Subject: Small radio-controlled go-karts for our technology clubs

Hello,

Our county education service runs after-school technology clubs for members aged fourteen and over. We want a palm-sized radio-controlled racing go-kart for driving and electronics evenings, and will tender for about 200 a year. It should be a 1/15 scale kart, taken from a full-size one with a wheelbase of about 1.04 m. Anyone who knows karts should recognise the usual fittings.

Each kart goes into a storage tray pocket 120 mm long, 105 mm wide and 42 mm high. Ready to run, it should weigh no more than 65 g. It drives indoors on vinyl and wood, over floor joints up to 1.5 mm high. We want at least 1.2 m/s on the level, and it must turn right round in a 500 mm aisle. It will hit table legs at full speed, and somebody will hold a driven wheel at full throttle. Neither should end its evening.

We already own the batteries and radios. The packs are two-cell lithium polymer, 120 mAh, 7.4 V, 20.5 by 13.7 mm in section and 8 to 10 g, and we use red two-pin JST RCY plugs. The receiver that pairs with our transmitters is an 18 by 11.6 mm board that runs on 5 V. Please build around both.

Wheels and tyres wear out first. A club leader must be able to change them in the room with hexagon keys, without glue or soldering.

We are after the middle of the market: the price will be compared, but a kart that spends its time in a repair box is no bargain. The maker will be a small 3D-printing workshop with a bench lathe. Its printers run hard plastics only, two people do all the assembly, and there is no money for moulds.

Regards,
Club equipment, County Education Service

# The design

**What the numbers ask for**

A 1.04 m wheelbase at 1/15 gives 69 mm. I take 45 g as my estimate for the kart and 10 g for the heaviest pack, so 55 g, or 0.54 N on the floor. Piece by piece it comes nearer 66 g, which raises the weight loads and crash energies below by a fifth. Either is a tiny load. The loads that size the pieces come from a stalled motor, a stalled servo and knocks.

I want the tyres as large as the scale allows, and settle on 19.4 mm over the tread. One turn then covers 61 mm, and 1.2 m/s needs about 1,180 rpm at the axle.

**Getting the speed out of a slow gearmotor**

A small N20 gearmotor gives 730 rpm at 6 V and stalls at 0.056 N m. Coupled straight to the axle it would manage only 0.74 m/s. So I gear it up, 20 teeth to 11 at module 0.55: 730 × 20/11 = 1,327 rpm, or 1.35 m/s.

The torque allows this. With a tenth lost in the gears, the axle stalls at 0.9 × 0.056 × 11/20 = 0.028 N m. Even if the whole weight sat on the rear tyres with a friction of 1, they would slip at 0.54 N × 9.7 mm = 0.0052 N m. That asks about 0.0106 N m of the motor.

The motor lies across the kart above the axle, on 8.5 mm centres. Ahead of the axle at the same height, its underside would be 4.7 mm above the ground, while the chassis ribs there rise to 5.6 mm. Above the axle it also leaves the floor free for the speed controller.

At stall the teeth push with 0.056 N m / 5.5 mm = 10.2 N. Over the 3.6 mm where the gears overlap, and with a cautious form factor of 0.2, a root sees 10.2 / (3.6 × 0.55 × 0.2) = 26 MPa. Printed PLA bears about 50 MPa, but the rotor's jolt when a wheel is caught at speed is still to be worked out.

The axle is solid, as on a real kart: a 2 mm brass rod, 77.5 mm long, in two 2 × 5 × 2.5 mm ball bearings. Each hub and the axle gear lock with an M2 grub screw on a flat notch. Free-machining brass notches easily, but it is soft. A knock of 14 N on a rear tyre acts 12 mm outside the inner end of the hub's notch and puts about 300 MPa in what is left of the rod there, roughly where it yields. So a hard drop can bend it, and the rod has to become a stronger one, such as steel. A table leg can bend it too: even half the 0.05 J of a full-speed hit takes 1.8 mm to stop at 14 N, and the O-rings stand only 0.7 mm proud of the tyre.

**A chassis that is mostly air**

A full floor 2 mm thick, 48 mm wide and 102 mm long would weigh 12 g, nearly a fifth of the allowance. I use a 0.6 mm pan with rails 1.2 mm square. The rails alone are not enough. Two of them as a beam over the wheelbase, with all the weight in the middle, would sag 3.6 mm, and the pan is only 3 mm off the ground. So two ribs, 2.6 mm square, run under the seat from the pan to the rear frame. At full section they cut that sag to about 0.16 mm. The seat's hollow takes some of their depth, so I expect 0.2 to 0.3 mm.

At the front, an upper plate stands 9 mm above the lower one on brass standoffs. These are 3 mm in diameter and tapped M1.6, which leaves a 0.7 mm wall, too thin to trust in a print. The upper plate also carries the bumper hoop, whose front edge is 22.7 mm ahead of the axle. A table leg in the middle meets the hoop first; one further out meets a tyre. The hoop's 1.2 mm square bar breaks at about 8 × 50 MPa × 0.29 mm³ / 26.6 mm = 4 N, where stopping 0.05 J takes 12 mm, so it needs a deeper section.

The rear bearing mounts are only 2.5 mm thick. A screw up into that edge would leave 0.45 mm of plastic each side. Instead each mount is pushed up through a slot until its flange catches under the floor. Retainers on both faces have tapered wedges that draw it up tight, and two cross screws hold the stack. The motor mount is held the same way.

**Steering without slop**

The servo hangs upside down in the upper plate. Standing upright, it would have its output some 20 mm up, while the steering arms are below 10 mm. The horn's arms point sideways, so their ends move fore and aft, which is no use for pushing links. A printed bow screwed to both ends carries two pivots ahead of the servo's axis, where the motion is sideways.

Servo travel of 30° each way turns the wheels 32° to 35°. Dragging both front tyres round their kingpins, with half the weight on them, takes about 0.27 N × 13.2 mm = 0.0036 N m, and the servo is rated at 0.04.

The worst case is a wheel held near full lock: the 0.15 N m stall then acts at 5.9 mm and puts 25.5 N in one link. The link is S-shaped, and its deeper bend lies about 3 mm off the line of force. At 2.1 mm wide and 2.4 mm deep it sees about 48 MPa, close to what printed PLA bears. There is no servo saver, so this piece has the least margin in the steering and needs a thicker section or a saver, then a test. A table leg that pushes a front tyre back with 13 N loads it just as hard: 13 N × 13.2 mm / 6.8 mm = 25 N.

The link's two eyes and the kingpin hole are drilled to 1.65 mm for M1.6 screws. Three gaps of 0.05 mm on a 7 mm arm give 1.2° of play at the wheel. With ordinary 1.8 mm clearance holes it would be 4.9°.

Each front wheel turns on an M2 screw in two bearings. A 3 mm brass spacer between the inner rings is 0.3 mm longer than the shoulder between the outer ones, so the screw can be tightened without loading the balls.

**Tyres from hard plastic**

The printers run hard filament only, and hard PLA slides on vinyl. Each tyre therefore has grooves for bought nitrile O-rings, two in front and three behind, and only the rubber touches the floor. The rear tyre is caught between two halves of its rim and driven by three keys. The front one is pressed on.

**Making 200 a year**

There are 31 different plastic pieces, and moulds for them would never pay back. All are printed in PLA, most of them laid to suit their load or their roundest feature: links flat so that the beads run from eye to eye, bearing seats upright, gears on their teeth. M1.6 screws form their own threads in 1.3 mm holes. The lathe makes the standoffs and bearing spacers from 3 mm brass bar. The rear axle is sawn from 2 mm rod, faced, and milled for its notches with an end mill in the lathe's chuck.

**Wiring hidden in the scenery**

The receiver sits inside the radiator, whose back is open for the plugs. The controller lies under the motor. Its program is not part of this design and is still needed. The board has a 2 A fuse, a 5 V converter for receiver and servo, and a resettable fuse in the motor's lead that holds 0.2 A and opens on the 0.7 A of a stall. Slipping tyres draw about 0.13 A by the torque above, plus the motor's idle current; whether a warm fuse holds that must be measured.

The battery leads press into a clip on the frame, which keeps a tug on the plug off the solder. The servo's lead runs down through a loop in the upper plate and round the seat. Pulling the battery plug is the only off switch.

**Assembly and repair**

The linkage, servo, upper plate and seat are built as one group, because the inner link pivots and the screw in the seat's servo post cannot be reached once the floor is on. That group goes onto the lower plate, which already carries the battery cage, followed by the front corners, controller, motor, rear axle, radiator, trimmings and rear wheels. Changing a link or the seat means lifting the group off again, and a new motor needs soldering.

**Check against the brief**

- Scale: met, 69 mm wheelbase.
- Fittings: met in part. Seat, steering wheel, radiator, exhaust, brake discs and bumper are there; pedals and side pods are still to be added.
- Tray: met without the pack and the guards, 107 × 92.4 × 37 mm. The pack stands on end from 5 mm up, so one longer than 37 mm must come out first.
- Mass: not met with solid prints. Bought pieces, screws and brass come to about 31 g, prints to 25 g and the heaviest pack to 10 g: 66 g without leads or guards. Tyres and hubs must be made lighter; to be weighed.
- Speed: to be tested under load; 1.35 m/s unloaded at 6 V.
- Turning: about 0.33 m by geometry. The outer wheel turns further than the inner one, and the solid axle scrubs, so the 500 mm aisle is to be tested.
- Floor joints: clearance met. It is 2 mm under the mounts' flanges, which hang at the rear axle, and 2.4 mm under the screw heads in the pan, less 0.2 to 0.3 mm of sag. Climbing the joints is to be tested.
- Pack and receiver: met for size. The cage squeezes the 13.7 mm side by 0.4 mm and is 21 mm long inside; the radiator has 23.4 × 12.7 mm. The cage's grip in a crash is to be tested.
- Table legs: not met. A hit at 1.35 m/s carries 0.05 J, and 0.1 J at the 1.9 m/s that a full 8.4 V pack allows, which can bend the rear axle or break a link or the hoop. The model has no tyre guards yet. Before release the kart needs guards that keep a leg off all four tyres. They have to clear the front tyres, which swing to 17 mm ahead of the axle at full lock, and reach out as far as the rear rims, 46 mm from the middle. Still to be worked out are a section and a hold on the chassis that stop a hit out there, 29 mm outside the standoffs, without breaking, and that leave the wheels free to come off. With the guards on, the kart must be driven into a table leg at full speed, weighed, turned in the aisle, tried in the tray and given a change of wheels.
- Held driven wheel: to be tested, with the resettable fuse.
- Wheels and tyres: met without the guards. Rear hubs and rims use a 0.9 mm key. Front wheels use a 1.5 mm key, with the steering turned fully away from that wheel so that the key passes the standoff.
- Price: not costed.

design.py (build123d, millimetres) builds the pieces and their assembly, and ends with product, the parts list, where each made piece names the folder of its shop programs. Its other words: bodies: what moves as one, the first standing still; joins: how the copies of a body hold; joints: a tree, each at 0 in the pose drawn; loops: pins that close a linkage; couples: gears, screws, belts and cables; rolls: how it runs on the floor; cables: drawn only; order: each copy with the way it comes from, and how far; show: about six seconds of the product at work; along: threaded on before the wire is fixed; carries: the load of its use; yearly: how many are made in a year; spec: the ratings, loads, sizes and flows of such a product; drives: what moves each axis; unit: two parts of one bought reducer or screw. Part 1 of 2:

FILE: design.py
"""1/15 radio-controlled go-kart on the light chassis. +x is the driver's left, +y the rear; y = 0 lies under the front axle."""

import math

from build123d import *


WHEELBASE = 69
WHEEL_D = 19.4                      # over the O-rings
AXLE_Z = WHEEL_D / 2
PLAY, END_PLAY = 0.2, 0.3           # between prints that move on each other: in a hole, and endwise
PRESS, STEEL_PRESS = 0.04, 0.02     # on the diameter: between prints, and of steel in a print

# M1.6 wafer-head screws, which form their own threads in the prints
SCREW_D, SCREW_PITCH, HEAD_D, HEAD_H = 1.6, 0.35, 3.0, 0.6
PILOT_D, CLEAR_D, EYE_D = 1.3, 1.8, 3.4
PIVOT_D = 1.65                      # the holes that turn on a screw are drilled to size and greased
GRUB_D, GRUB_L, GRUB_PILOT_D = 2, 2, 1.6

# MR52ZZ ball bearing
BEARING_BORE, BEARING_D, BEARING_W = 2, 5, 2.5
INNER_RING_D, OUTER_RING_BORE = 3.0, 4.2
BEARING_SEAT = BEARING_D - STEEL_PRESS

# Lower plate
FLOOR_Z = 3
PAN_T, RAIL_H, BEAM_H, PAD_H = 0.6, 1.2, 1.6, 2
RAIL_W, PAN_HALF = 1.2, 10
NOSE_Y, NOSE_HALF, NOSE_R = -18, 8, 5
NOSE_HOLES_Y, NOSE_HOLE_D = (-7.1, -11.2), 1.7
WAIST_X, WAIST_Y = 10.6, (6.2, 23.2)
SIDE_RAIL_X, SIDE_RAIL_Y = 23.5, 38.8
CROSS_RAIL_Y = 29
SPINE, SPINE_W, SPINE_H = ((8.7, 20), (10.2, 38)), 2.6, 2.6     # a rib under each side of the seat, from the pan to the rear frame
SPINE_RAMP, CROSS_MEMBER_W, CROSS_RIB_W = 5, 5.2, 1.6
REAR_HALF, REAR_Y, TAIL_Y, TAIL_R = 24.2, 60.3, 84.3, 3
REAR_WINDOW_Y = (66.3, 83.1)
SIDE_BEAM_X, MOTOR_BEAM_X = 19.3, (9, 15)
FLOOR_TOP, BEAM_TOP = FLOOR_Z + PAN_T, FLOOR_Z + BEAM_H

# Front bridge
KINGPIN_X = 22.6
STANDOFF_AT, STANDOFF_D, STANDOFF_L = (17.2, -0.6), 3, 9
STANDOFF_CHAMFER, STANDOFF_EYE_D = 0.1, 4
STANDOFF_Z = FLOOR_Z + PAD_H
UPPER_T, HOOP_T, HOOP_W = 2, 1.2, 1.2
UPPER_TOP = STANDOFF_Z + STANDOFF_L + UPPER_T
HOOP_Y, HOOP_HALF, HOOP_R = -22.1, 13.3, 5.5
BRIDGE_KNEE = (13.2, 3.6)
SERVO_FRAME_WALL = 1
LOOP_Y, LOOP_X = (17.4, 22.1), 5.3  # the opening for the servo's lead

# Steering servo, 20 x 7 x 16.6, output downward
SERVO_L, SERVO_W, SERVO_H = 20, 7, 16.6
SERVO_Y, SERVO_NOSE = 9, 5          # its output; from there to the case's front
SERVO_TOP, SERVO_STEP, SERVO_CHAMFER = 24.5, 2.8, 0.2
SERVO_BOTTOM = SERVO_TOP - SERVO_H
LUG_Z, LUG_T, LUG_Y = 11.6, 1, (2, 26)
WINDOW_Y, WINDOW_SIZE = 7, (4.2, 2.8)
SPLINE_D, SPLINE_TEETH = 3.9, 15
HORN_Z, HORN_T, HORN_W, HORN_R = 5.2, 1.8, 4, 7
HORN_SEAT = 0.7                     # its centre screw lies this deep
STEER = 30                          # degrees of the servo each way

# Steering linkage
BOW_T, BOW_W, BOW_EYE_D = 2, 2, 3.1
BOW_FOOT = 0.4                      # between horn and bow
BOW_Z = HORN_Z + HORN_T + BOW_FOOT
BOW_PIN = (2.1, 1.6)
LINK_T, LINK_W = 2.4, 2.1           # deep enough for the servo's stall against a held wheel
LINK_Z = BOW_Z - PLAY - LINK_T
LINK_KNEES = ((7.8, -1.2), (18.6, 7.3))
ARM_L, ARM_T, ARM_GUSSET = 7, BOW_T, 4.4

# Spindle, measured outward from the kingpin
SPINDLE_W, BARREL_D, STUB_D = 3.6, 7, 6.6
DISC_AT, DISC_T, DISC_D = 3.8, 0.8, 13.2
DISC_HOLE_D, DISC_HOLE_R, DISC_HOLES = 0.9, (5.3, 4.7), 8
SPINDLE_BEARINGS = (1.4, 6.9)
SPINDLE_END = SPINDLE_BEARINGS[1] + BEARING_W
SPACER_L, SPACER_BORE = SPINDLE_BEARINGS[1] - SPINDLE_BEARINGS[0] - BEARING_W, 2.1
SPINDLE_SHOULDER = SPACER_L - END_PLAY      # shorter than the spacer, so that the axle screw clamps the inner rings and not the balls

# Wheels
RIM_D, RIM_BORE, RIM_LIP = 11.4, 9.4, 0.4
TYRE_D, CORD_D, SHOULDER_R, GROOVE_FLANK = 18, 1.4, 3.1, 35
FRONT_X, FRONT_W, FRONT_RINGS = 35.8, 10.2, (-1.3, 1.3)
REAR_X, REAR_W, REAR_RINGS = 38.3, 15, (-3.7, 0, 3.7)
FRONT_AXLE_L, FRONT_NUT_X = 14, 36.2
HUB_D, HUB_RECESS = 5.3, 3
RIM_FLOOR, RIM_SCREW_R, RIM_SCREWS = 2, 3, 3
TYRE_BEAD, BEAD_SEAT, KEY_W = 0.5, 0.55, 1.6
FRONT_BEAD, FRONT_BEAD_AT = 0.15, -4.2

# Rear axle and its mounts
AXLE_D, AXLE_L, AXLE_CHAMFER = 2, 77.5, 0.3
NOTCH_W, NOTCH_DEPTH, NOTCH_FROM_END = 2.4, 0.4, 10
HUB_GRUB_X = AXLE_L / 2 - NOTCH_FROM_END - NOTCH_W / 2
MOUNT_X, MOUNT_L, MOUNT_TOP = 20.7, 11.8, 13.1
RETAINER_T, INNER_RETAINER_T, MOUNT_SCREW_Y = 1.2, 1.8, 4.5
RETAINER_BORE = 4.2
FLANGE_T, FLANGE_OUT = 1, 1.5       # under the floor
SLOT_PLAY = 0.1                     # of a mount in its slot, until its stem enters
WEDGE_AT, WEDGE_SIZE, WEDGE_TAPER = (2.3, 5.4), (1.6, 1.2, 0.4), 30     # two on each retainer
OUTER_RETAINER_X = MOUNT_X + BEARING_W
INNER_RETAINER_X = MOUNT_X - INNER_RETAINER_T

# Final drive, 20 : 11. The teeth's tips are one bead wide; shifts, addenda and dedenda are in modules
MODULE, MOTOR_TEETH, AXLE_TEETH = 0.55, 20, 11
GEAR_CENTRES, BACKLASH = 8.5, 0.1
THINNED = BACKLASH / 2 / MODULE
MOTOR_TOOTH, AXLE_TOOTH = dict(shift=-0.4, addendum=1.05, dedendum=1.1), dict(shift=0.35, addendum=0.75, dedendum=1.35)
GEAR_X, GEAR_W = 14.5, 3.8
AXLE_GEAR_X, AXLE_GEAR_BORE = GEAR_X - PLAY, 2.05
MOTOR_Z = AXLE_Z + GEAR_CENTRES
MOTOR_X, MOTOR_MOUNT_T, MOTOR_MOUNT_L = 10.5, 3.1, 12
GEAR_HUB_D, GEAR_GRUB_X = 5.8, MOTOR_X + MOTOR_MOUNT_T / 2
MOTOR_HUB_D = 4.8
CLAMP_T, CLAMP_TOP, CLAMP_SCREW = 1.4, 8, (4.4, 6.3)
CLAMP_NUT_T, CLAMP_HOLLOW_R = 2.8, 3.9

# N20 gearmotor; lengths run from its face, which is at 0, toward the shaft
MOTOR_W, MOTOR_H, BOX_L, CAN_L, CAP_L = 12, 10, 9, 14, 1.1
MOTOR_HOLE_Y, BOSS_D, BOSS_L = 4.5, 3.9, 0.6
SHAFT_D, SHAFT_FLAT, SHAFT_L = 3, 2.5, 9.3
SHAFT_SHOULDER = 1.15               # where the flat ends
PLATE_T, MIDDLE_PLATE_AT = 0.7, -5.65
PILLAR_AT, PILLAR_D = (4.5, 3.6), 2.4
BOX_MODULE, BOX_PIN_D = 0.15, 0.8
BOX_STAGES = ((16, 31), (14, 33), (13, 35), (14, 34))       # pinion and wheel: 29.86 : 1
BOX_PLANES = ((-8.2, -7.7), (-7.6, -6.9), (-6.7, -5.8), (-4.3, -3))
BOX_FIRST_ANGLE, BOX_LAST_ANGLE = -11, 137          # where the outer pins stand round the shaft
MOTOR_RPM, MOTOR_STALL = 730, 0.056                 # at 6 V; N m

# Seat. Each row is a rib of one half: where it leaves the flat floor, its knee, and its end on the rim
SEAT_T = 1
SEAT_RIBS = (
    ((0, 39), (0, 32), (0, 25.3, 10.1)),
    ((2.4, 39), (4.2, 32), (4.6, 25.3, 10.1)),
    ((4.4, 39.1), (7.8, 32.3), (8.6, 25.6, 10.1)),
    ((5.5, 39.4), (10.4, 33.3), (11.7, 26.9, 10.1)),
    ((6.2, 40), (12, 35.3), (13.1, 30.6, 10.3)),
    ((6.5, 40.8), (12.7, 38.4), (13.4, 36.4, 11.5)),
    ((6.6, 41.6), (13, 41.6), (13.6, 42, 14)),
    ((6.5, 42.4), (12.8, 44.8), (13.9, 47.2, 17.7)),
    ((6.2, 43.2), (12.1, 47.6), (14.3, 52.4, 22.1)),
    ((5.6, 43.8), (10.7, 50), (13.3, 56.5, 23.8)),
    ((4.4, 44.1), (8.2, 51.6), (9.8, 59.6, 23.7)),
    ((2.4, 44.2), (4.3, 52.3), (5, 60.7, 23.7)),
    ((0, 44.2), (0, 52.5), (0, 61, 23.7)),
)
SEAT_POST_Z, SEAT_HOLE_DEPTH = 8, 3.9
SEAT_SCREWS = ((6, 26.8), (-6, 26.8), (0, 52))

# Steering wheel; lengths run along the column from under the screw's head
COLUMN_AT, COLUMN_TILT = (0, 23.2, 28.9), 50
WHEEL_R, WHEEL_FLAT, WHEEL_TUBE = 9.2, 7, 2
WHEEL_RISE = 0.4                    # of the rim's centre above the screw
SPOKE_T, WHEEL_HUB_D, WHEEL_HUB_L = 0.5, 4.4, 1.8
COLUMN_D, COLLAR_D, COLLAR_L = 3.6, 4.8, 1.2
COLUMN_FOOT = -0.8                  # where the column meets its plate, from the plate's middle
BASE_Y, BASE_SIZE = 19.7, (6.4, 7.4, 0.6)

# Radiator, which houses the receiver; its face is at 0
RADIATOR_AT, RADIATOR_TILT = (26.4, 46.2, 17), 36
RADIATOR_SIZE, RADIATOR_WALL = (14.3, 25, 5.6), 0.8
SLOTS, SLOT_PITCH, SLOT_SIZE = 8, 1.65, (0.7, 22.8)
EAR_V, EAR_L = 13.3, 6.2
RADIATOR_LUG_U, RADIATOR_LUG_V, RADIATOR_LUG = -9.4, (10.85, -1.75), 3.3
STRAP_W, STRAP_T, STRAP_RIB_W = 1.8, 0.8, 1.2
RADIATOR_ARM_W, RADIATOR_ARM_T, RADIATOR_BOSS_L = 2.2, 1.4, 1.5
RADIATOR_ROOT = (61.2, 12.8)
RECEIVER_SIZE, RECEIVER_V, RECEIVER_AT = (11.6, 18, 0.8), 2.5, -2.8
SOCKET_SIZE, SOCKET_U, SOCKET_V = (4.6, 3, 3.6), 3.5, (9.4, 5.8)
SOCKET_PITCH = 1.25

# Battery cage
CAGE_X, CAGE_Y, CAGE_WALL, CAGE_H = (-33.2, -17), (36.2, 59.2), 1, 2
CAGE_POST_X, CAGE_POST_Y, CAGE_TAB_T = -15.8, (53, 57.5), 0.8
CAGE_TAB_W, CAGE_GUSSET, CAGE_LEAD = 4.8, 6, 0.4
PACK_W, PACK_SQUEEZE, GRIP_L = 13.7, 0.4, 4
BATTERY_PAD_X, BATTERY_PAD_Y, BATTERY_PAD_BORDER = (-32.3, -17.8), (37, 58.3), 3.6

# Exhaust
EXHAUST_AT, EXHAUST_WALL = (78.2, 10.4), 0.8
SILENCER_R, EXHAUST_HOLE_DEPTH = 2.75, 3.8
EXHAUST_PROFILE = ((0, 1.5), (2.9, 1.5), (5.4, 1.2), (10.4, 1.2), (12.8, SILENCER_R), (32.4, SILENCER_R), (34.2, 1.6), (35.8, 1.6))    # length, radius
BAND_AT, BAND_W, BAND_H = 27.9, 0.8, 0.45
SADDLE_X, SADDLE_SIZE = 11.5, (2, 4, 5.4)           # under the silencer

# Speed controller
BOARD_AT, BOARD_SIZE, BOARD_CORNER = (-3.3, 69.6, 5.6), (19.4, 14.6, 0.8), 1
BOARD_HOLES, BOARD_NUT_D, BOARD_NUT_H = ((7.4, -5.1), (2.6, 5.1)), 3, 1.6       # screwed from below, so that it comes out with the motor in place
BOARD_WIRES = {"M1": (-8.3, -5.8), "M2": (-8.3, -3.8), "BAT-": (-4.9, -5.8), "BAT+": (-1.7, -5.8), "PPM": (1.3, -5.8), "5V": (3.05, -5.8), "GND": (4.8, -5.8)}
BATTERY_LEADS = {"BAT-": 1.4, "BAT+": 1.6}          # over their insulation
CLIP_Z, CLIP_WALL, CLIP_PINCH = (10.2, 12.2), 1.1, 0.1      # the clip that takes the plug's pull off the solder

# JST RCY battery plug, on its lead over the cage
PLUG_MOUTH, PLUG_WAY, PLUG_UP = (-24.6, 39.2, 21.6), (0.45, 0.89, -0.07), (-0.25, 0.2, 0.95)
PLUG_SIZE, PLUG_SLEEVE, PLUG_PITCH = (6.9, 3.7, 19.2), 9.5, 2.5

X, Y, Z = Vector(1, 0, 0), Vector(0, 1, 0), Vector(0, 0, 1)
ON_BASE = (Align.CENTER, Align.CENTER, Align.MIN)
HANGING = (Align.CENTER, Align.CENTER, Align.MAX)
SIDES = (1, -1)                     # left, right


# ---------------------------------------------------------------- sketches and places

def mirrored(half):
    """A run of points on the left, continued back along the right."""
    return [*half, *((-x, y) for x, y in reversed(half))]


def strip(points, width, radius=0):
    """A round-ended bar along points, bent to radius at the corners."""
    if not radius:
        a, b = (Vector(p) for p in points)
        bar = SlotCenterToCenter((b - a).length, width, rotation=math.degrees(math.atan2(b.Y - a.Y, b.X - a.X)), mode=Mode.PRIVATE)
        return bar.face().moved(Location((a + b) / 2))
    with BuildLine(mode=Mode.PRIVATE) as path:
        FilletPolyline(*points, radius=radius)
    face = Face(path.wire().offset_2d(width / 2))
    return face if face.normal_at().Z > 0 else -face


def panel(xs, ys, radius=0, mode=Mode.ADD):
    """A rectangle between two x and two y, in the current sketch."""
    size = abs(xs[1] - xs[0]), abs(ys[1] - ys[0])
    with BuildSketch(mode=Mode.PRIVATE) as sketch:
        with Locations((sum(xs) / 2, sum(ys) / 2)):
            RectangleRounded(*size, radius) if radius else Rectangle(*size)
    add(sketch.sketch, mode=mode)


def outline(points, mode=Mode.ADD):
    """A polygon through points, in the current sketch."""
    face = Face(Wire.make_polygon([Vector(p) for p in points]))
    add(face if face.normal_at().Z > 0 else -face, mode=mode)


def polar(radius, degrees):
    return Vector(radius * math.cos(math.radians(degrees)), radius * math.sin(math.radians(degrees)))


def gear_face(module, teeth, turn, thinned, addendum, dedendum=1.3, shift=0):
    """Involute teeth of 20 degrees with round roots; the first tooth points along turn. The other sizes are in modules."""
    pressure, pitch_r = math.radians(20), module * teeth / 2
    base_r, tip_r, root_r = pitch_r * math.cos(pressure), pitch_r + module * (addendum + shift), pitch_r - module * (dedendum - shift)
    involute = lambda a: math.tan(a) - a
    half = lambda r: math.degrees((math.pi / 2 + 2 * shift * math.tan(pressure) - thinned) / teeth + involute(pressure) - involute(math.acos(min(base_r / r, 1))))
    start_r = max(base_r, root_r)
    flank = (start_r, (2 * start_r + tip_r) / 3, tip_r)
    edges = []
    for k in range(teeth):
        middle, step = turn + 360 * k / teeth, 360 / teeth
        rising, falling = [polar(r, middle - half(r)) for r in flank], [polar(r, middle + half(r)) for r in reversed(flank)]
        root = [falling[-1], polar(root_r, middle + step / 2), polar(start_r, middle + step - half(start_r))]
        edges += [Edge.make_three_point_arc(*rising), Edge.make_line(rising[-1], falling[0]), Edge.make_three_point_arc(*falling), Edge.make_three_point_arc(*root)]
    return Face(Wire(edges))


def turned(profile):
    """A solid of revolution about Z, from (radius, z) points."""
    with BuildPart() as part:
        with BuildSketch(Plane.XZ):
            outline(profile)
        revolve(axis=Axis.Z)
    return part.part


def facing(origin, way, across=None):
    """The place of a piece whose own Z points along way."""
    way = Vector(way)
    return Plane(origin, x_dir=across or (Y if abs(way.X) > 0.9 else X), z_dir=way).location


def on_axle(x, y, side=1):
    """The place of a round piece on an axle, its Z outward and its X up."""
    return facing((side * x, y, AXLE_Z), side * X, Z)


def upright(x, z=AXLE_Z, way=1):
    """The place of a flat piece across the rear axle: its X to the rear, its Y up, its Z to the left; way -1 turns it round."""
    return facing((x, WHEELBASE, z), way * X, way * Y)


COLUMN = Plane(COLUMN_AT, x_dir=-X, z_dir=(0, math.sin(math.radians(COLUMN_TILT)), math.cos(math.radians(COLUMN_TILT))))
RADIATOR = Plane(RADIATOR_AT, x_dir=X, z_dir=(0, -math.sin(math.radians(RADIATOR_TILT)), math.cos(math.radians(RADIATOR_TILT))))
RADIATOR_SCREWS = [RADIATOR.from_local_coords((RADIATOR_LUG_U - RADIATOR_BOSS_L, v, -RADIATOR_LUG / 2)) for v in RADIATOR_LUG_V]
MOTOR = Plane((MOTOR_X, WHEELBASE, MOTOR_Z), x_dir=Y, z_dir=X)
PLUG = Plane(PLUG_MOUTH, x_dir=Vector(PLUG_WAY).cross(Vector(PLUG_UP)).cross(Vector(PLUG_WAY)), z_dir=PLUG_WAY)
BOARD_SCREWS = [(BOARD_AT[0] + x, BOARD_AT[1] + y) for x, y in BOARD_HOLES]
CAGE_POSTS = [(CAGE_POST_X, y) for y in CAGE_POST_Y]
FRONT_POSTS = [(s * STANDOFF_AT[0], STANDOFF_AT[1]) for s in SIDES]
KINGPINS = [(s * KINGPIN_X, 0) for s in SIDES]


# ---------------------------------------------------------------- chassis

def spine():
    """Two ribs tie the pan to the rear frame. A cross member takes the seat's rear foot, and the seat lies in a hollow."""
    x, start = SPINE[1][0], SPINE[0][1] - SPINE_W / 2
    with BuildPart(mode=Mode.PRIVATE) as ribs:
        with BuildSketch():
            for s in SIDES:
                add(strip([(s * u, v) for u, v in (*SPINE, (x, REAR_Y + SPINE_W / 2))], SPINE_W, NOSE_R))
            with Locations(SEAT_SCREWS[2]):
                Rectangle(2 * x, CROSS_MEMBER_W)
                Circle((EYE_D + PLAY) / 2, mode=Mode.SUBTRACT)
            panel((CAGE_POST_X - EYE_D / 2, MOTOR_BEAM_X[1]), (REAR_Y, REAR_Y + CROSS_RIB_W))
            panel((-REAR_HALF, REAR_HALF), (REAR_Y + CROSS_RIB_W, TAIL_Y), mode=Mode.SUBTRACT)
        extrude(amount=SPINE_H)
        with BuildSketch(Plane.YZ):
            outline([(start, PAN_T), (start + SPINE_RAMP, SPINE_H), (start, SPINE_H)])
        extrude(amount=REAR_HALF, both=True, mode=Mode.SUBTRACT)
        hollow = Shell.make_loft([seat_ring(k / 6, -SEAT_T / 2 - PLAY) for k in range(5)]).face()
        split(bisect_by=hollow.moved(Pos(0, 0, PAN_T)), keep=Keep.BOTH)
    return ribs.solids().sort_by(SortBy.VOLUME)[-1]


def lead_clip():
    """A post whose head stands over the controller's battery pads and pinches each lead in a slot."""
    leads = [(BOARD_AT[0] + BOARD_WIRES[name][0], BOARD_AT[1] + BOARD_WIRES[name][1], d) for name, d in BATTERY_LEADS.items()]
    (first, row, _), (last, _, thickest) = leads
    low, top = (z - FLOOR_Z for z in CLIP_Z)
    back, end = REAR_Y + CROSS_RIB_W, row + CLIP_WALL
    with BuildPart(mode=Mode.PRIVATE) as clip:
        with BuildSketch(Plane.YZ.offset((first + last) / 2)):
            outline([(REAR_Y, 0), (back, 0), (back, low - end + back), (end, low), (end, top), (REAR_Y, top)])
        extrude(amount=(last - first + thickest) / 2 + CLIP_WALL, both=True)
        with BuildSketch():
            for x, y, d in leads:
                with Locations((x, y)):
                    Circle((d - CLIP_PINCH) / 2)
                outline([(x - d / 2 + 2 * CLIP_PINCH, y), (x + d / 2 - 2 * CLIP_PINCH, y), (x + d / 2 - CLIP_PINCH, end), (x - d / 2 + CLIP_PINCH, end)])
        extrude(amount=top, mode=Mode.SUBTRACT)
    return clip.part


def make_lower_plate():
    """Floor pan, side rails and the rear frame. Origin: its underside, under the front axle."""
    nose_root = (STANDOFF_AT[0] + 2.6, STANDOFF_AT[1] - 1.8)
    side_rail = [STANDOFF_AT, (WAIST_X, WAIST_Y[0]), (WAIST_X, WAIST_Y[1]), (SIDE_RAIL_X, SIDE_RAIL_Y), (SIDE_RAIL_X, REAR_Y + 1)]
    cross_half = WAIST_X + (SIDE_RAIL_X - WAIST_X) * (CROSS_RAIL_Y - WAIST_Y[1]) / (SIDE_RAIL_Y - WAIST_Y[1])
    with BuildPart() as plate:
        with BuildSketch():
            outline(mirrored([(NOSE_HALF - 2, NOSE_Y), (NOSE_HALF, NOSE_Y + 0.8), (PAN_HALF, NOSE_Y + 3), (PAN_HALF, SEAT_SCREWS[2][1] + CROSS_MEMBER_W / 2)]))
            panel((-WAIST_X, WAIST_X), (WAIST_Y[0] + 0.5, WAIST_Y[1] + 0.5))
            panel((MOTOR_BEAM_X[1], SIDE_BEAM_X), REAR_WINDOW_Y)
        extrude(amount=PAN_T)
        with BuildSketch() as rails:
            add(strip(mirrored([nose_root, (NOSE_HALF, NOSE_Y)]), RAIL_W, NOSE_R))
            add(strip([(-cross_half, CROSS_RAIL_Y), (cross_half, CROSS_RAIL_Y)], RAIL_W))
            for s in SIDES:
                add(strip([(s * x, y) for x, y in side_rail], RAIL_W, NOSE_R))
                outline([(s * x, y) for x, y in ((STANDOFF_AT[0], -1), (17.3, -3.4), (17.1, -5.4), (18.4, -5.2), (20, -3.4), (KINGPIN_X + 0.8, -1.4))])    # gusset
            fillet([v for v in rails.vertices() if abs(abs(v.Y - CROSS_RAIL_Y) - RAIL_W / 2) < 0.01 and abs(v.X) < cross_half - 0.1], RAIL_W / 2)
            add(strip([CAGE_POSTS[0], (CAGE_POST_X, REAR_Y + 2)], EYE_D))
            panel((CAGE_POST_X, -SPINE[1][0]), (CAGE_POST_Y[0] - EYE_D / 2, REAR_Y + 1))        # ties the cage's posts to the right rib
            with Locations(*SEAT_SCREWS):       # room for the seat's feet, which stand on the pan
                Circle((EYE_D + PLAY) / 2, mode=Mode.SUBTRACT)
        extrude(amount=RAIL_H)
        with BuildSketch() as rear:
            panel((-REAR_HALF, REAR_HALF), (REAR_Y, TAIL_Y))
            fillet(rear.vertices().group_by(Axis.Y)[-1], TAIL_R)
            panel((-SIDE_BEAM_X, MOTOR_BEAM_X[0]), REAR_WINDOW_Y, mode=Mode.SUBTRACT)
            panel((MOTOR_BEAM_X[1], SIDE_BEAM_X), REAR_WINDOW_Y, 0.5, Mode.SUBTRACT)
            add(strip([(BOARD_SCREWS[1][0], REAR_WINDOW_Y[0] - 2), BOARD_SCREWS[1]], EYE_D + 0.4))
        extrude(amount=BEAM_H)
        with BuildSketch():
            for post, kingpin in zip(FRONT_POSTS, KINGPINS):
                add(strip([post, kingpin], SPINDLE_W))
            with Locations(*FRONT_POSTS):
                Circle(STANDOFF_EYE_D / 2)
        extrude(amount=PAD_H)
        add([spine(), lead_clip()])
        with Locations(*BOARD_SCREWS):
            Cylinder(EYE_D / 2, BOARD_AT[2] - FLOOR_Z, align=ON_BASE)
        with Locations((SADDLE_X, EXHAUST_AT[0])):      # the saddle takes a knock on the silencer off its pipe
            Box(*SADDLE_SIZE, align=ON_BASE)
            with Locations((0, 0, EXHAUST_AT[1] - FLOOR_Z)):
                Cylinder(SILENCER_R + 0.05, SADDLE_SIZE[0], rotation=(0, 90, 0), mode=Mode.SUBTRACT)
        with BuildSketch():
            with Locations(*FRONT_POSTS, *CAGE_POSTS, *SEAT_SCREWS, *BOARD_SCREWS):
                Circle(CLEAR_D / 2)
            with Locations(*KINGPINS):
                Circle(PILOT_D / 2)
            with Locations(*((0, y) for y in NOSE_HOLES_Y)):
                Circle(NOSE_HOLE_D / 2)
            with Locations(*((s * (MOUNT_X + BEARING_W / 2), WHEELBASE) for s in SIDES)):      # slots for the mounts
                Rectangle(BEARING_W + SLOT_PLAY, MOUNT_L + SLOT_PLAY)
            with Locations((MOTOR_X + MOTOR_MOUNT_T / 2, WHEELBASE)):
                Rectangle(MOTOR_MOUNT_T + SLOT_PLAY, MOTOR_MOUNT_L + SLOT_PLAY)
        extrude(amount=BOARD_AT[2], mode=Mode.SUBTRACT)
    return plate.part


def make_upper_plate():
    """Bumper hoop, bridge and the servo's frame. Origin: its top face, over the front axle."""
    opening = ((-SERVO_W / 2 - PLAY / 2, SERVO_W / 2 + PLAY / 2), (SERVO_Y - SERVO_NOSE - PLAY / 2, SERVO_Y - SERVO_NOSE + SERVO_L + PLAY / 2))
    grown = lambda span: (span[0] - SERVO_FRAME_WALL, span[1] + SERVO_FRAME_WALL)
    with BuildPart() as plate:
        with BuildSketch():
            add(strip(mirrored([STANDOFF_AT, (HOOP_HALF, HOOP_Y)]), HOOP_W, HOOP_R))
        extrude(amount=-HOOP_T)
        with BuildSketch():
            add(strip(mirrored([STANDOFF_AT, BRIDGE_KNEE]), HOOP_W, 3))
            for post, kingpin in zip(FRONT_POSTS, KINGPINS):
                add(strip([post, kingpin], SPINDLE_W))
            with Locations(*FRONT_POSTS):
                Circle(STANDOFF_EYE_D / 2)
        extrude(amount=-UPPER_T)
        with BuildSketch() as frame:
            panel(grown(opening[0]), grown(opening[1]), 1.3)
            panel((0, LOOP_X + SERVO_FRAME_WALL), grown(LOOP_Y), 2)
            for y in LUG_Y:
                add(strip([(0, y), (0, SERVO_Y)], EYE_D))
            fillet([v for v in frame.vertices() if abs(abs(v.X) - EYE_D / 2) < 0.01 and min(abs(v.Y - y) for y in grown(opening[1])) < 0.01], 0.8)
        extrude(amount=LUG_Z + LUG_T - UPPER_TOP)
        with BuildSketch():
            panel(*opening, 0.4)
            panel((0, LOOP_X), LOOP_Y, 1)
            with Locations(*FRONT_POSTS):
                Circle(CLEAR_D / 2)
            with Locations(*KINGPINS, *((0, y) for y in LUG_Y)):
                Circle(PILOT_D / 2)
        extrude(amount=-UPPER_TOP, mode=Mode.SUBTRACT)
    return plate.part


def make_standoff():
    """Round brass spacer, tapped M1.6 right through."""
    with BuildPart() as standoff:
        Cylinder(STANDOFF_D / 2, STANDOFF_L, align=ON_BASE)
        chamfer(standoff.edges().filter_by(GeomType.CIRCLE), STANDOFF_CHAMFER)
        Cylinder(SCREW_D / 2, STANDOFF_L, align=ON_BASE, mode=Mode.SUBTRACT)
    return standoff.part


def seat_point(rib, along):
    """A point in the middle of the seat's wall, along a rib from the floor (0) to the rim (1); z counts from the seat's underside."""
    floor, knee, rim = Vector(*rib[0], SEAT_T / 2), Vector(*rib[1], SEAT_T / 2), Vector(rib[2]) - Z * FLOOR_TOP
    return floor * (1 - along) ** 2 + knee * 2 * along * (1 - along) + rim * along ** 2


def seat_ring(along, inward, onward=0):
    """A closed curve round the seat, set off from the middle of the wall: inward toward the driver, onward past the rim."""
    ribs = [*SEAT_RIBS, *(tuple((-p[0], *p[1:]) for p in rib) for rib in SEAT_RIBS[-2:0:-1])]
    points = []
    for k, rib in enumerate(ribs):
        up = (seat_point(rib, along + 1e-6) - seat_point(rib, along - 1e-6)).normalized()
        across = seat_point(ribs[(k + 1) % len(ribs)], along) - seat_point(ribs[k - 1], along)
        normal = up.cross(across).normalized()
        points.append(seat_point(rib, along) + normal * inward + across.normalized().cross(normal) * onward)
    return Wire([Edge.make_spline(points, periodic=True, parameters=list(range(len(points) + 1)))])


def make_seat():
    """A thin bucket with a rounded rim. Origin: its underside, under the front axle."""
    steps, half = [k / 6 for k in range(7)], SEAT_T / 2
    outside, inside = [seat_ring(t, -half) for t in steps], [seat_ring(t, half) for t in steps]
    lip = [outside[-1], seat_ring(1, -0.7 * half, 0.6 * half), seat_ring(1, 0.7 * half, 0.6 * half), inside[-1]]
    skins = [face for rings in (outside, lip, inside) for face in Shell.make_loft(rings).faces()]
    bucket = Solid(Shell([*skins, Face(outside[0]), Face(inside[0])])).fix()
    with BuildPart() as seat:
        add(bucket)
        for x, y in SEAT_SCREWS:        # feet, which end inside the wall
            (under, normal), (over, _) = bucket.find_intersection_points(Axis((x, y, 0), Z))[:2]
            with BuildPart(mode=Mode.PRIVATE) as foot:
                with Locations((x, y)):
                    Cylinder(EYE_D / 2, 12, align=ON_BASE)
                split(bisect_by=Plane((under + over) / 2, z_dir=normal), keep=Keep.TOP)
            add(foot.part)
            with Locations((x, y)):
                Cylinder(PILOT_D / 2, SEAT_HOLE_DEPTH, align=ON_BASE, mode=Mode.SUBTRACT)
        with Locations((0, LUG_Y[1], SEAT_POST_Z - FLOOR_TOP)):     # the post under the servo's rear lug
            Cylinder(EYE_D / 2, LUG_Z - SEAT_POST_Z, align=ON_BASE)
            Cylinder(CLEAR_D / 2, LUG_Z - SEAT_POST_Z, align=ON_BASE, mode=Mode.SUBTRACT)
            Cylinder(HEAD_D / 2 + 0.1, 2, align=HANGING, mode=Mode.SUBTRACT)
    return seat.part


# ---------------------------------------------------------------- steering

def make_steering_bow():
    """Screwed to both ends of the horn, it carries the links' pivots round the servo's nose. Origin: the servo's axis."""
    pins = [(s * BOW_PIN[0], BOW_PIN[1] - SERVO_Y) for s in SIDES]
    eyes = [(s * HORN_R, 0) for s in SIDES]
    with BuildPart() as bow:
        with BuildSketch():
            Circle(HORN_R + BOW_W / 2)
            Circle(HORN_R - BOW_W / 2, mode=Mode.SUBTRACT)
            split(bisect_by=Plane.XZ)
            with Locations(*pins):
                Circle(BOW_EYE_D / 2)
        extrude(amount=BOW_T)
        with Locations(*((x, y, BOW_T) for x, y in eyes)):
            Cylinder(BOW_EYE_D / 2, BOW_T + BOW_FOOT, align=HANGING)
        with Locations(*pins, *eyes):
            Cylinder(PILOT_D / 2, 2 * BOW_T, mode=Mode.SUBTRACT)
    return bow.part


LINK_PATH = [(x - BOW_PIN[0], y - BOW_PIN[1]) for x, y in (BOW_PIN, *LINK_KNEES, (KINGPIN_X, ARM_L))]


def make_link():
    """A flat S-shaped track rod; the right one is the same piece turned over. Origin: the inner pivot."""
    with BuildPart() as link:
        with BuildSketch():
            add(strip(LINK_PATH, LINK_W, 7))
            with Locations(LINK_PATH[0], LINK_PATH[-1]):
                Circle(EYE_D / 2)
                Circle(PIVOT_D / 2, mode=Mode.SUBTRACT)
        extrude(amount=LINK_T)
    return link.part


def make_left_spindle():
    """Bearing barrel, kingpin post and steering arm. Origin: where the kingpin crosses the wheel's axis."""
    inner, seat_r, lead = -SPINDLE_W / 2, BEARING_SEAT / 2, 0.2
    first, second = SPINDLE_BEARINGS
    shoulder = second - SPINDLE_SHOULDER
    with BuildPart() as spindle:
        with BuildSketch():
            outline([(inner, 0), (inner, BARREL_D / 2), (DISC_AT - 0.5, BARREL_D / 2), (DISC_AT, BARREL_D / 2 + 0.4), (DISC_AT, STUB_D / 2), (SPINDLE_END, STUB_D / 2), (SPINDLE_END, 0)])
        revolve(axis=Axis.X)
        with BuildSketch(Plane.XY.offset(STANDOFF_Z + END_PLAY / 2 - AXLE_Z)):
            Circle(SPINDLE_W / 2 - 0.1)
            panel((inner, 0), (0.1 - SPINDLE_W / 2, SPINDLE_W / 2 - 0.1))
        extrude(amount=STANDOFF_L - END_PLAY)
        with BuildSketch(Plane.XY.offset(BOW_Z - AXLE_Z)):
            add(strip([(0, 1), (0, ARM_L)], SPINDLE_W))
            with Locations((0, ARM_L)):
                Circle(PILOT_D / 2, mode=Mode.SUBTRACT)
        extrude(amount=ARM_T)
        with BuildSketch(Plane.YZ):     # a gusset from the barrel to the arm
            outline([(0, BOW_Z + ARM_T - AXLE_Z), (ARM_GUSSET, BOW_Z + ARM_T - AXLE_Z), polar(BARREL_D / 2 - 0.05, 35)])
        extrude(amount=SPINDLE_W / 2, both=True)
        with BuildSketch():             # seats for two MR52 bearings with a shoulder between them
            outline([(inner, 0), (inner, seat_r + lead), (inner + lead, seat_r + 0.05), (first - lead, seat_r + 0.05), (first, seat_r), (shoulder, seat_r),
                     (shoulder, OUTER_RING_BORE / 2 + 0.1), (second, OUTER_RING_BORE / 2 + 0.1), (second, seat_r), (SPINDLE_END - lead, seat_r), (SPINDLE_END, seat_r + lead), (SPINDLE_END, 0)])
        revolve(axis=Axis.X, mode=Mode.SUBTRACT)
        Cylinder(PIVOT_D / 2, 2 * STANDOFF_L, mode=Mode.SUBTRACT)
    return spindle.part


def make_right_spindle():
    left = make_left_spindle()
    with BuildPart() as spindle:
        mirror(left, about=Plane.YZ)
    return spindle.part


def make_brake_disc():
    """A drilled ornament, glued to the spindle."""
    with BuildPart() as disc:
        with BuildSketch():
            Circle(DISC_D / 2)
            Circle(STUB_D / 2 + 0.05, mode=Mode.SUBTRACT)
            for k, radius in enumerate(DISC_HOLE_R):
                with PolarLocations(radius, DISC_HOLES, start_angle=k * 180 / DISC_HOLES):
                    Circle(DISC_HOLE_D / 2, mode=Mode.SUBTRACT)
        extrude(amount=DISC_T)
    return disc.part


def make_wheel_base():
    """The steering column on a plate that is taped to the servo. Origin: the middle of its underside."""
    column = Plane(COLUMN.origin - Vector(0, BASE_Y, SERVO_TOP), x_dir=X, z_dir=COLUMN.z_dir).offset(-WHEEL_HUB_L)
    neck = column.from_local_coords((0, 0, -COLLAR_L / 2))
    with BuildPart() as base:
        Box(*BASE_SIZE, align=ON_BASE)
        with Locations(column):
            Cylinder(COLLAR_D / 2, COLLAR_L, align=HANGING)
        with Locations(facing(neck, neck - Y * COLUMN_FOOT)):
            Cylinder(COLUMN_D / 2, 8, align=HANGING)
        with BuildSketch(Plane.YZ):     # a web under the collar
            outline([(0, 0), (BASE_SIZE[1] / 2 - 0.2, 0), (BASE_SIZE[1] / 2 - 0.2, 1.3), (column.origin.Y, column.origin.Z - 0.1)])
        extrude(amount=COLUMN_D / 2 - 0.3, both=True)
        with Locations(column):
            Cylinder(PILOT_D / 2, 3.7, align=HANGING, mode=Mode.SUBTRACT)
        split(bisect_by=Plane.XY)
    return base.part


def steering_wheel_half():
    """Half the rim's tube and half the three spokes, on the face where the two halves are glued."""
    chord = math.sqrt(WHEEL_R ** 2 - WHEEL_FLAT ** 2)
    with BuildSketch(mode=Mode.PRIVATE) as middle:
        with Locations((0, WHEEL_RISE)):
            Circle(WHEEL_R)
        panel((-2 * chord, 2 * chord), (WHEEL_RISE - WHEEL_FLAT, -2 * WHEEL_R), mode=Mode.SUBTRACT)
        fillet([v for v in middle.vertices() if v.Y < -1], 2.5)
    path = middle.sketch.wire()
    with BuildPart() as half:
        with BuildSketch(Plane((0, WHEEL_RISE - WHEEL_FLAT, 0), x_dir=Y, z_dir=X)):
            Circle(WHEEL_TUBE / 2)
            split(bisect_by=Plane.XZ, keep=Keep.BOTTOM)
        sweep(path=path)
        with BuildSketch():
            add(middle.sketch)
            with BuildLine(mode=Mode.PRIVATE) as upper:
                Spline(*mirrored([(2.6, 2.4), (5, 1), (6.8, 0.6), (8.2, 2), (7.6, 5), (4, 8.4)]), periodic=True)
            add(Face(upper.wire()), mode=Mode.SUBTRACT)
            for s in SIDES:
                with BuildLine(mode=Mode.PRIVATE) as lower:
                    Spline(*((s * x, y) for x, y in ((1.2, -4), (1.9, -1.5), (4, -0.8), (6.8, -1.5), (7.7, -2.8), (5.6, -5.8), (2.2, -6))), periodic=True)
                add(Face(lower.wire()), mode=Mode.SUBTRACT)
            Circle(CLEAR_D / 2, mode=Mode.SUBTRACT)
        extrude(amount=SPOKE_T)
    return half.part


def make_steering_wheel_face():
    """The driver's half of the steering wheel."""
    return steering_wheel_half()


def make_steering_wheel_back():
    """The far half of the steering wheel, with the hub."""
    half = steering_wheel_half()
    with BuildPart() as back:
        add(half)
        with BuildSketch():             # a rib behind the lower spoke
            panel((-SPOKE_T, SPOKE_T), (WHEEL_RISE - WHEEL_FLAT + 0.1, 0))
        extrude(amount=WHEEL_TUBE / 2 + 0.05)
        Cylinder(WHEEL_HUB_D / 2, WHEEL_HUB_L - SPOKE_T, align=ON_BASE)
        Cylinder(CLEAR_D / 2, WHEEL_HUB_L, align=ON_BASE, mode=Mode.SUBTRACT)
    return back.part


# ---------------------------------------------------------------- wheels (Z outward, origin in the tyre's middle)

def tyre(width, rings, bead, bead_at=0):
    """A rounded outer shoulder, a steeper curved inner one to print on, and a groove for each O-ring."""
    bore, tread, side = RIM_D / 2, TYRE_D / 2, width / 2
    with BuildPart() as part:
        with BuildSketch(Plane.XZ):
            with BuildLine():
                Polyline((tread - SHOULDER_R, side), (bore, side - 0.2), (bore, 0.2 - side), (bore + 0.2, -side), (tread - 1.6, -side))
                ThreePointArc((tread - 1.6, -side), (tread - 0.45, 1.3 - side), (tread, 3 - side))
                Line((tread, 3 - side), (tread, side - SHOULDER_R))
                RadiusArc((tread, side - SHOULDER_R), (tread - SHOULDER_R, side), -SHOULDER_R)
            make_face()
            outline([(bore - bead, bead_at), (bore + 0.1, bead_at - bead - 0.1), (bore + 0.1, bead_at + bead + 0.1)])       # a ring in the bore
            for z in rings:             # the grooves' flanks open out, so that they print without support
                centre = Vector((WHEEL_D - CORD_D) / 2, z)
                with Locations(centre):
                    Circle(CORD_D / 2, mode=Mode.SUBTRACT)
                feet = [centre + polar(CORD_D / 2, s * (90 + GROOVE_FLANK)) for s in SIDES]
                outline([feet[0], feet[0] + polar(1, GROOVE_FLANK), feet[1] + polar(1, -GROOVE_FLANK), feet[1]], Mode.SUBTRACT)
        revolve(axis=Axis.Z)
    return part.part


def make_front_tyre():
    """It is pressed on from the inner side until its bead meets the step on the rim, which keeps it from coming off outward."""
    return tyre(FRONT_W, FRONT_RINGS, FRONT_BEAD, FRONT_BEAD_AT)


def make_rear_tyre():
    """Its bead is caught between hub and rim; three keys on it take the drive."""
    ring = tyre(REAR_W, REAR_RINGS, TYRE_BEAD)
    with BuildPart() as keyed:
        add(ring)
        with PolarLocations(RIM_D / 2 - TYRE_BEAD + 0.05, RIM_SCREWS, start_angle=180 / RIM_SCREWS):
            Box(2 * TYRE_BEAD, KEY_W, RIM_FLOOR - 2 * PLAY, align=(Align.MIN, Align.CENTER, Align.MIN))
    return keyed.part


def make_front_rim():
    """A cup on each side of a web. Its nose bears on the bearing's inner ring; the M2 nut lies in a hexagon pocket."""
    end, outer, bore = FRONT_W / 2 + RIM_LIP, (RIM_D + PRESS) / 2, RIM_BORE / 2
    nose, nut, step = KINGPIN_X + SPINDLE_END - FRONT_X, FRONT_NUT_X - FRONT_X, FRONT_BEAD + PRESS      # the inner lip is stepped down to clear the tyre's bead
    with BuildPart() as rim:
        add(turned([(1.05, nose), (INNER_RING_D / 2 + 0.3, nose), (INNER_RING_D / 2 + 0.6, nose + 0.6), (bore, nose + 0.6), (bore, -end), (outer - step, -end),
                    (outer - step, FRONT_BEAD_AT), (outer, FRONT_BEAD_AT + step), (outer, end), (bore, end), (bore, nut + 3), (bore - 2.2, nut + 0.8), (1.05, nut + 0.8)]))
        with BuildSketch(Plane.XY.offset(nut)):
            RegularPolygon(2.05, 6, major_radius=False)
        extrude(amount=1, mode=Mode.SUBTRACT)
    return rim.part


def make_bearing_spacer():
    """Between the inner rings of a spindle's bearings, so that the axle screw can be drawn tight."""
    with BuildPart() as spacer:
        Cylinder(INNER_RING_D / 2, SPACER_L, align=ON_BASE)
        Cylinder(SPACER_BORE / 2, SPACER_L, align=ON_BASE, mode=Mode.SUBTRACT)
    return spacer.part


def make_rear_hub():
    """The sleeve on the axle with the inner half of the rim; its nose bears on the bearing's inner ring."""
    end, outer = REAR_W / 2 + RIM_LIP / 2, (RIM_D + PRESS) / 2
    nose, shoulder = OUTER_RETAINER_X - REAR_X, OUTER_RETAINER_X + RETAINER_T + 2 * PLAY - REAR_X
    bore = AXLE_D / 2 + 0.05
    with BuildPart() as hub:
        add(turned([(bore + 0.15, nose), (INNER_RING_D / 2 + 0.3, nose), (INNER_RING_D / 2 + 0.3, shoulder), (HUB_D / 2, shoulder), (HUB_D / 2, HUB_RECESS - end), (RIM_BORE / 2, HUB_RECESS - end),
                    (RIM_BORE / 2, -end), (outer - 0.2, -end), (outer, 0.2 - end), (outer, -BEAD_SEAT), (outer - BEAD_SEAT, 0), (bore, 0), (bore, nose + 0.15)]))
        with PolarLocations(RIM_SCREW_R, RIM_SCREWS):
            Cylinder(PILOT_D / 2, REAR_W / 2, align=HANGING, mode=Mode.SUBTRACT)
        with Locations(facing((0, 0, HUB_GRUB_X - REAR_X), X)):
            Cylinder(GRUB_PILOT_D / 2, HUB_D, align=ON_BASE, mode=Mode.SUBTRACT)
    return hub.part


def make_rear_rim():
    """The outer half of the rear rim, screwed to the hub."""
    end, outer, bore = REAR_W / 2 + RIM_LIP, (RIM_D + PRESS) / 2, AXLE_D / 2 + 0.1
    with BuildPart() as rim:
        add(turned([(bore, 0), (outer - BEAD_SEAT, 0), (outer, BEAD_SEAT), (outer, end), (RIM_BORE / 2, end), (RIM_BORE / 2, RIM_FLOOR), (bore, RIM_FLOOR)]))
        with PolarLocations(RIM_SCREW_R, RIM_SCREWS):
            Cylinder(CLEAR_D / 2, RIM_FLOOR, align=ON_BASE, mode=Mode.SUBTRACT)
        with PolarLocations(RIM_D / 2, RIM_SCREWS, start_angle=180 / RIM_SCREWS):       # slots for the tyre's keys
            Box(2 * BEAD_SEAT, KEY_W + PLAY, RIM_FLOOR - PLAY, align=ON_BASE, mode=Mode.SUBTRACT)
    return rim.part


# ---------------------------------------------------------------- rear axle and drive

AXLE_NOTCHES = ((-HUB_GRUB_X, 1), (HUB_GRUB_X, 1), (GEAR_GRUB_X, -1))


def make_rear_axle():
    """Brass rod with a flat notch for each grub screw."""
    with BuildPart() as axle:
        Cylinder(AXLE_D / 2, AXLE_L, rotation=(0, 90, 0))
        chamfer(axle.edges().filter_by(GeomType.CIRCLE), AXLE_CHAMFER)
        with Locations(*((x, 0, way * AXLE_D / 2) for x, way in AXLE_NOTCHES)):
            Box(NOTCH_W, AXLE_D, 2 * NOTCH_DEPTH, mode=Mode.SUBTRACT)
    return axle.part


def block_outline(length, bottom, top, radius):
    """An upright slab with rounded top corners, about the rear axle, in the current sketch."""
    with BuildSketch(mode=Mode.PRIVATE) as slab:
        panel((-length / 2, length / 2), (bottom - AXLE_Z, top - AXLE_Z))
        fillet(slab.vertices().group_by(Axis.Y)[-1], radius)
    add(slab.sketch)


def foot_outline(length):
    """The flange that catches under the floor, and the stem, whose ramped ends are a push fit in the slot, in the current sketch."""
    under, over, tight = FLOOR_Z - AXLE_Z, BEAM_TOP - AXLE_Z, (length + SLOT_PLAY + PRESS) / 2
    panel((-length / 2 - FLANGE_OUT, length / 2 + FLANGE_OUT), (under - FLANGE_T, under))
    outline(mirrored([(tight, under), (tight, over - 0.4), (length / 2, over)]))

MOUNT_SCREWS = [(s * MOUNT_SCREW_Y, 0) for s in SIDES]
CLAMP_SCREWS = [(s * CLAMP_SCREW[0], CLAMP_SCREW[1] - AXLE_Z) for s in SIDES]
WEDGES = [(s * WEDGE_AT[0], WEDGE_AT[1] - AXLE_Z) for s in SIDES]


def wedges(grown=0, lowered=0):
    """Two tapered pads on the plane z = 0, or, grown and lowered, their pockets."""
    with BuildPart(mode=Mode.PRIVATE) as pads:
        with BuildSketch():
            with Locations(*((u, v - lowered) for u, v in WEDGES)):
                Rectangle(WEDGE_SIZE[0] + grown, WEDGE_SIZE[1] + grown)
        extrude(amount=WEDGE_SIZE[2] + grown, taper=WEDGE_TAPER)
    return pads.part


def wedge_pockets(thickness):
    """In both faces of a mount. Only their upper flanks bear, so the screws draw the mount up until its flange clamps the floor."""
    pockets = wedges(PLAY, PLAY / 2 + PRESS)
    return [pockets, Pos(0, 0, thickness) * Rot(0, 180, 0) * pockets]


def make_bearing_mount():
    """Pushed up through the floor; it seats one MR52 bearing. The retainers' screws pass clear through it."""
    with BuildPart() as mount:
        with BuildSketch():
            block_outline(MOUNT_L, FLOOR_Z, MOUNT_TOP, 1.2)
            foot_outline(MOUNT_L)
            Circle(BEARING_SEAT / 2, mode=Mode.SUBTRACT)
            with Locations(*MOUNT_SCREWS):
                Circle(CLEAR_D / 2, mode=Mode.SUBTRACT)
        extrude(amount=BEARING_W)
        chamfer([e for e in mount.edges().filter_by(GeomType.CIRCLE) if abs(e.radius - BEARING_SEAT / 2) < 0.01], 0.2)
        add(wedge_pockets(BEARING_W), mode=Mode.SUBTRACT)
    return mount.part


def retainer(thickness, hole_d, arm=None, way=1):
    """Stands on the floor beside a bearing mount, wedges it up and shuts the bearing in; arm runs to an eye. Origin: the face on the mount."""
    with BuildPart() as part:
        with BuildSketch():
            block_outline(MOUNT_L, BEAM_TOP, MOUNT_TOP, 1.2)
            if arm:
                eye = (way * (arm[0] - WHEELBASE), arm[1] - AXLE_Z)
                add(strip([(math.copysign(MOUNT_SCREW_Y, eye[0]), 1), eye], EYE_D - 0.2))
                with Locations(eye):
                    Circle(CLEAR_D / 2, mode=Mode.SUBTRACT)
            Circle(RETAINER_BORE / 2, mode=Mode.SUBTRACT)
            with Locations(*MOUNT_SCREWS):
                Circle(hole_d / 2, mode=Mode.SUBTRACT)
        extrude(amount=-thickness)
        add(wedges())
    return part.part


def make_outer_retainer():
    return retainer(RETAINER_T, CLEAR_D)


def make_left_retainer():
    """It takes the two screws' threads, and its eye carries the radiator mount."""
    return retainer(INNER_RETAINER_T, PILOT_D, RADIATOR_ROOT)


def make_right_retainer():
    """It takes the two screws' threads, and its eye carries the exhaust."""
    return retainer(INNER_RETAINER_T, PILOT_D, EXHAUST_AT, -1)


def make_motor_mount():
    """Pushed up through the floor. It takes the N20 face (a 3.9 boss, two M1.6 holes 9 apart) and hides both gears' hubs."""
    with BuildPart() as mount:
        with BuildSketch():
            block_outline(MOTOR_MOUNT_L, FLOOR_Z, MOTOR_Z + MOTOR_H / 2 - 0.2, 0.5)
            foot_outline(MOTOR_MOUNT_L)
            Circle(GEAR_HUB_D / 2 + 0.4, mode=Mode.SUBTRACT)
            with Locations((0, GEAR_CENTRES)):
                Circle((BOSS_D + PLAY / 2) / 2, mode=Mode.SUBTRACT)
                with GridLocations(2 * MOTOR_HOLE_Y, 0, 2, 1):
                    Circle(CLEAR_D / 2 - 0.05, mode=Mode.SUBTRACT)
            with Locations(*CLAMP_SCREWS):
                Circle(CLEAR_D / 2, mode=Mode.SUBTRACT)
        extrude(amount=MOTOR_MOUNT_T)
        with Locations((0, GEAR_CENTRES, BOSS_L + 0.1)):       # room for the motor gear's hub
            Cylinder(MOTOR_HUB_D / 2 + 0.3, MOTOR_MOUNT_T, align=ON_BASE, mode=Mode.SUBTRACT)
        with Locations(facing((0, 0, GEAR_GRUB_X - MOTOR_X), -Y)):     # the way in for the grub screw and its key
            Cylinder(GRUB_D / 2 + 0.05, AXLE_Z, align=ON_BASE, mode=Mode.SUBTRACT)
        add(wedge_pockets(MOTOR_MOUNT_T), mode=Mode.SUBTRACT)
    return mount.part


def motor_retainer(thickness, hole_d):
    """A low bar on the floor that wedges the motor mount up, hollowed for the axle gear. Origin: the face on the mount."""
    with BuildPart() as part:
        with BuildSketch():
            block_outline(MOTOR_MOUNT_L + 0.4, BEAM_TOP, CLAMP_TOP, 0.8)
            Circle(CLAMP_HOLLOW_R, mode=Mode.SUBTRACT)
            with Locations(*CLAMP_SCREWS):
                Circle(hole_d / 2, mode=Mode.SUBTRACT)
        extrude(amount=-thickness)
        add(wedges())
    return part.part


def make_gear_side_retainer():
    return motor_retainer(CLAMP_T, CLEAR_D)


def make_motor_side_retainer():
    """It takes the two screws' threads."""
    return motor_retainer(CLAMP_NUT_T, PILOT_D)


def shaft_section(mode=Mode.ADD, tight=0):
    """The gearmotor's 3 mm D-shaft, in the current sketch."""
    with BuildSketch(mode=Mode.PRIVATE) as section:
        Circle((SHAFT_D - tight) / 2)
        panel((-SHAFT_D, SHAFT_D), (SHAFT_FLAT - (SHAFT_D + tight) / 2, SHAFT_D), mode=Mode.SUBTRACT)
    add(section.sketch, rotation=90, mode=mode)


def make_motor_gear():
    """Pressed on the D-shaft until its hub meets the end of the flat. A gap between two teeth looks down at the axle."""
    hub_l = GEAR_X - MOTOR_X - SHAFT_SHOULDER
    with BuildPart() as gear:
        with BuildSketch():
            add(gear_face(MODULE, MOTOR_TEETH, 180 / MOTOR_TEETH - 90, THINNED, **MOTOR_TOOTH))
        extrude(amount=GEAR_W)
        Cylinder(MOTOR_HUB_D / 2, hub_l, align=HANGING)
        with BuildSketch(Plane.XY.offset(-hub_l)):
            shaft_section(tight=STEEL_PRESS)
        extrude(amount=hub_l + GEAR_W, mode=Mode.SUBTRACT)
        chamfer(gear.faces().sort_by(Axis.Z)[0].inner_wires()[0].edges().filter_by(GeomType.CIRCLE), 0.3)
    return gear.part


def make_axle_gear():
    """Teeth to the left; the hub, with its M2 grub screw, runs inside the motor mount."""
    hub_l, neck = AXLE_GEAR_X - MOTOR_X + 0.2, 0.45
    with BuildPart() as gear:
        with BuildSketch():
            add(gear_face(MODULE, AXLE_TEETH, 90, THINNED, **AXLE_TOOTH))
        extrude(amount=GEAR_W)
        add(turned([(0, 0), (GEAR_HUB_D / 2 - neck, 0), (GEAR_HUB_D / 2, -neck), (GEAR_HUB_D / 2, -hub_l), (0, -hub_l)]))
        with Locations((0, 0, -hub_l)):
            Cylinder(AXLE_GEAR_BORE / 2, hub_l + GEAR_W, align=ON_BASE, mode=Mode.SUBTRACT)
        with Locations(facing((0, 0, GEAR_GRUB_X - AXLE_GEAR_X), -Y)):
            Cylinder(GRUB_PILOT_D / 2, GEAR_HUB_D, align=ON_BASE, mode=Mode.SUBTRACT)
    return gear.part


# ---------------------------------------------------------------- radiator, cage, exhaust, controller

def make_radiator():
    """A slotted box, open at the back, with an ear at each end and two lugs toward the seat."""
    width, length, depth = RADIATOR_SIZE
    ears = [(0, s * EAR_V) for s in SIDES]
    with BuildPart() as radiator:
        with BuildSketch():
            RectangleRounded(width, length, 0.4)
        extrude(amount=-depth)
        with BuildSketch():
            add(strip(ears, EYE_D))
        extrude(amount=-EAR_L)
        for v in RADIATOR_LUG_V:
            with BuildSketch(Plane.XZ.offset(-v)):
                outline([(0.5 - width / 2, 0), (RADIATOR_LUG_U, 0), (RADIATOR_LUG_U, -RADIATOR_LUG), (0.5 - width / 2, -depth)])
            extrude(amount=RADIATOR_LUG / 2, both=True)
            with Locations(facing((RADIATOR_LUG_U, v, -RADIATOR_LUG / 2), X)):
                Cylinder(PILOT_D / 2, -RADIATOR_LUG_U, align=ON_BASE, mode=Mode.SUBTRACT)
        with Locations((0, 0, -RADIATOR_WALL)):
            Box(width - 2 * RADIATOR_WALL, length - 2 * RADIATOR_WALL, EAR_L, align=HANGING, mode=Mode.SUBTRACT)
        with BuildSketch():
            with GridLocations(SLOT_PITCH, 0, SLOTS, 1):
                Rectangle(*SLOT_SIZE)
        extrude(amount=-RADIATOR_WALL, mode=Mode.SUBTRACT)
        with Locations(*ears):
            Cylinder(PILOT_D / 2, EAR_L, align=HANGING, mode=Mode.SUBTRACT)
    return radiator.part


def make_receiver_strap():
    """Spans the radiator's ears; its rib presses the receiver against the slotted face."""
    ears = [(0, s * EAR_V) for s in SIDES]
    with BuildPart() as strap:
        with BuildSketch():
            add(strip(ears, STRAP_W))
            with Locations(*ears):
                Circle(EYE_D / 2)
                Circle(CLEAR_D / 2, mode=Mode.SUBTRACT)
        extrude(amount=STRAP_T)
        with BuildSketch():
            panel((-STRAP_RIB_W / 2, STRAP_RIB_W / 2), (RECEIVER_V - RECEIVER_SIZE[1] / 2 - 1.3, RECEIVER_V + RECEIVER_SIZE[1] / 2 - 1))
        extrude(amount=STRAP_T + EAR_L + RECEIVER_AT)
        with BuildSketch():             # a stop under the receiver's lower edge
            panel((-STRAP_RIB_W / 2, STRAP_RIB_W / 2), (RECEIVER_V - RECEIVER_SIZE[1] / 2 - 1.3, RECEIVER_V - RECEIVER_SIZE[1] / 2 - 0.1))
        extrude(amount=STRAP_T + EAR_L + RECEIVER_AT + RECEIVER_SIZE[2])
    return strap.part


def make_radiator_mount():
    """Two arms from the left retainer's eye to the radiator's lugs. Origin: that eye's axis, on the face toward the seat."""
    eyes = [(p.Y - RADIATOR_ROOT[0], p.Z - RADIATOR_ROOT[1]) for p in RADIATOR_SCREWS]
    root_l = INNER_RETAINER_X - RADIATOR_SCREWS[0].X
    with BuildPart() as mount:
        with BuildSketch():
            for eye in eyes:
                add(strip([(0, 0), eye], RADIATOR_ARM_W))
        extrude(amount=RADIATOR_ARM_T)
        with Locations(*eyes):
            Cylinder(EYE_D / 2, RADIATOR_BOSS_L, align=ON_BASE)
            Cylinder(CLEAR_D / 2, RADIATOR_BOSS_L, align=ON_BASE, mode=Mode.SUBTRACT)
        Cylinder(EYE_D / 2, root_l, align=ON_BASE)
        Cylinder(PILOT_D / 2, root_l, align=ON_BASE, mode=Mode.SUBTRACT)
    return mount.part


def cage_tab(width):
    """The tab on the two standoffs, in the current sketch. Origin: the front standoff."""
    add(strip([(0, 0), (0, CAGE_POST_Y[1] - CAGE_POST_Y[0])], width))
    panel((-2.6, 0), (-width / 2, CAGE_POST_Y[1] - CAGE_POST_Y[0]))
    with Locations(*((0, y - CAGE_POST_Y[0]) for y in CAGE_POST_Y)):
        Circle(CLEAR_D / 2, mode=Mode.SUBTRACT)


def cage_panel(xs, ys, inset, radius, mode=Mode.ADD):
    panel((xs[0] + inset - CAGE_POST_X, xs[1] - inset - CAGE_POST_X), (ys[0] + inset - CAGE_POST_Y[0], ys[1] - inset - CAGE_POST_Y[0]), radius, mode)
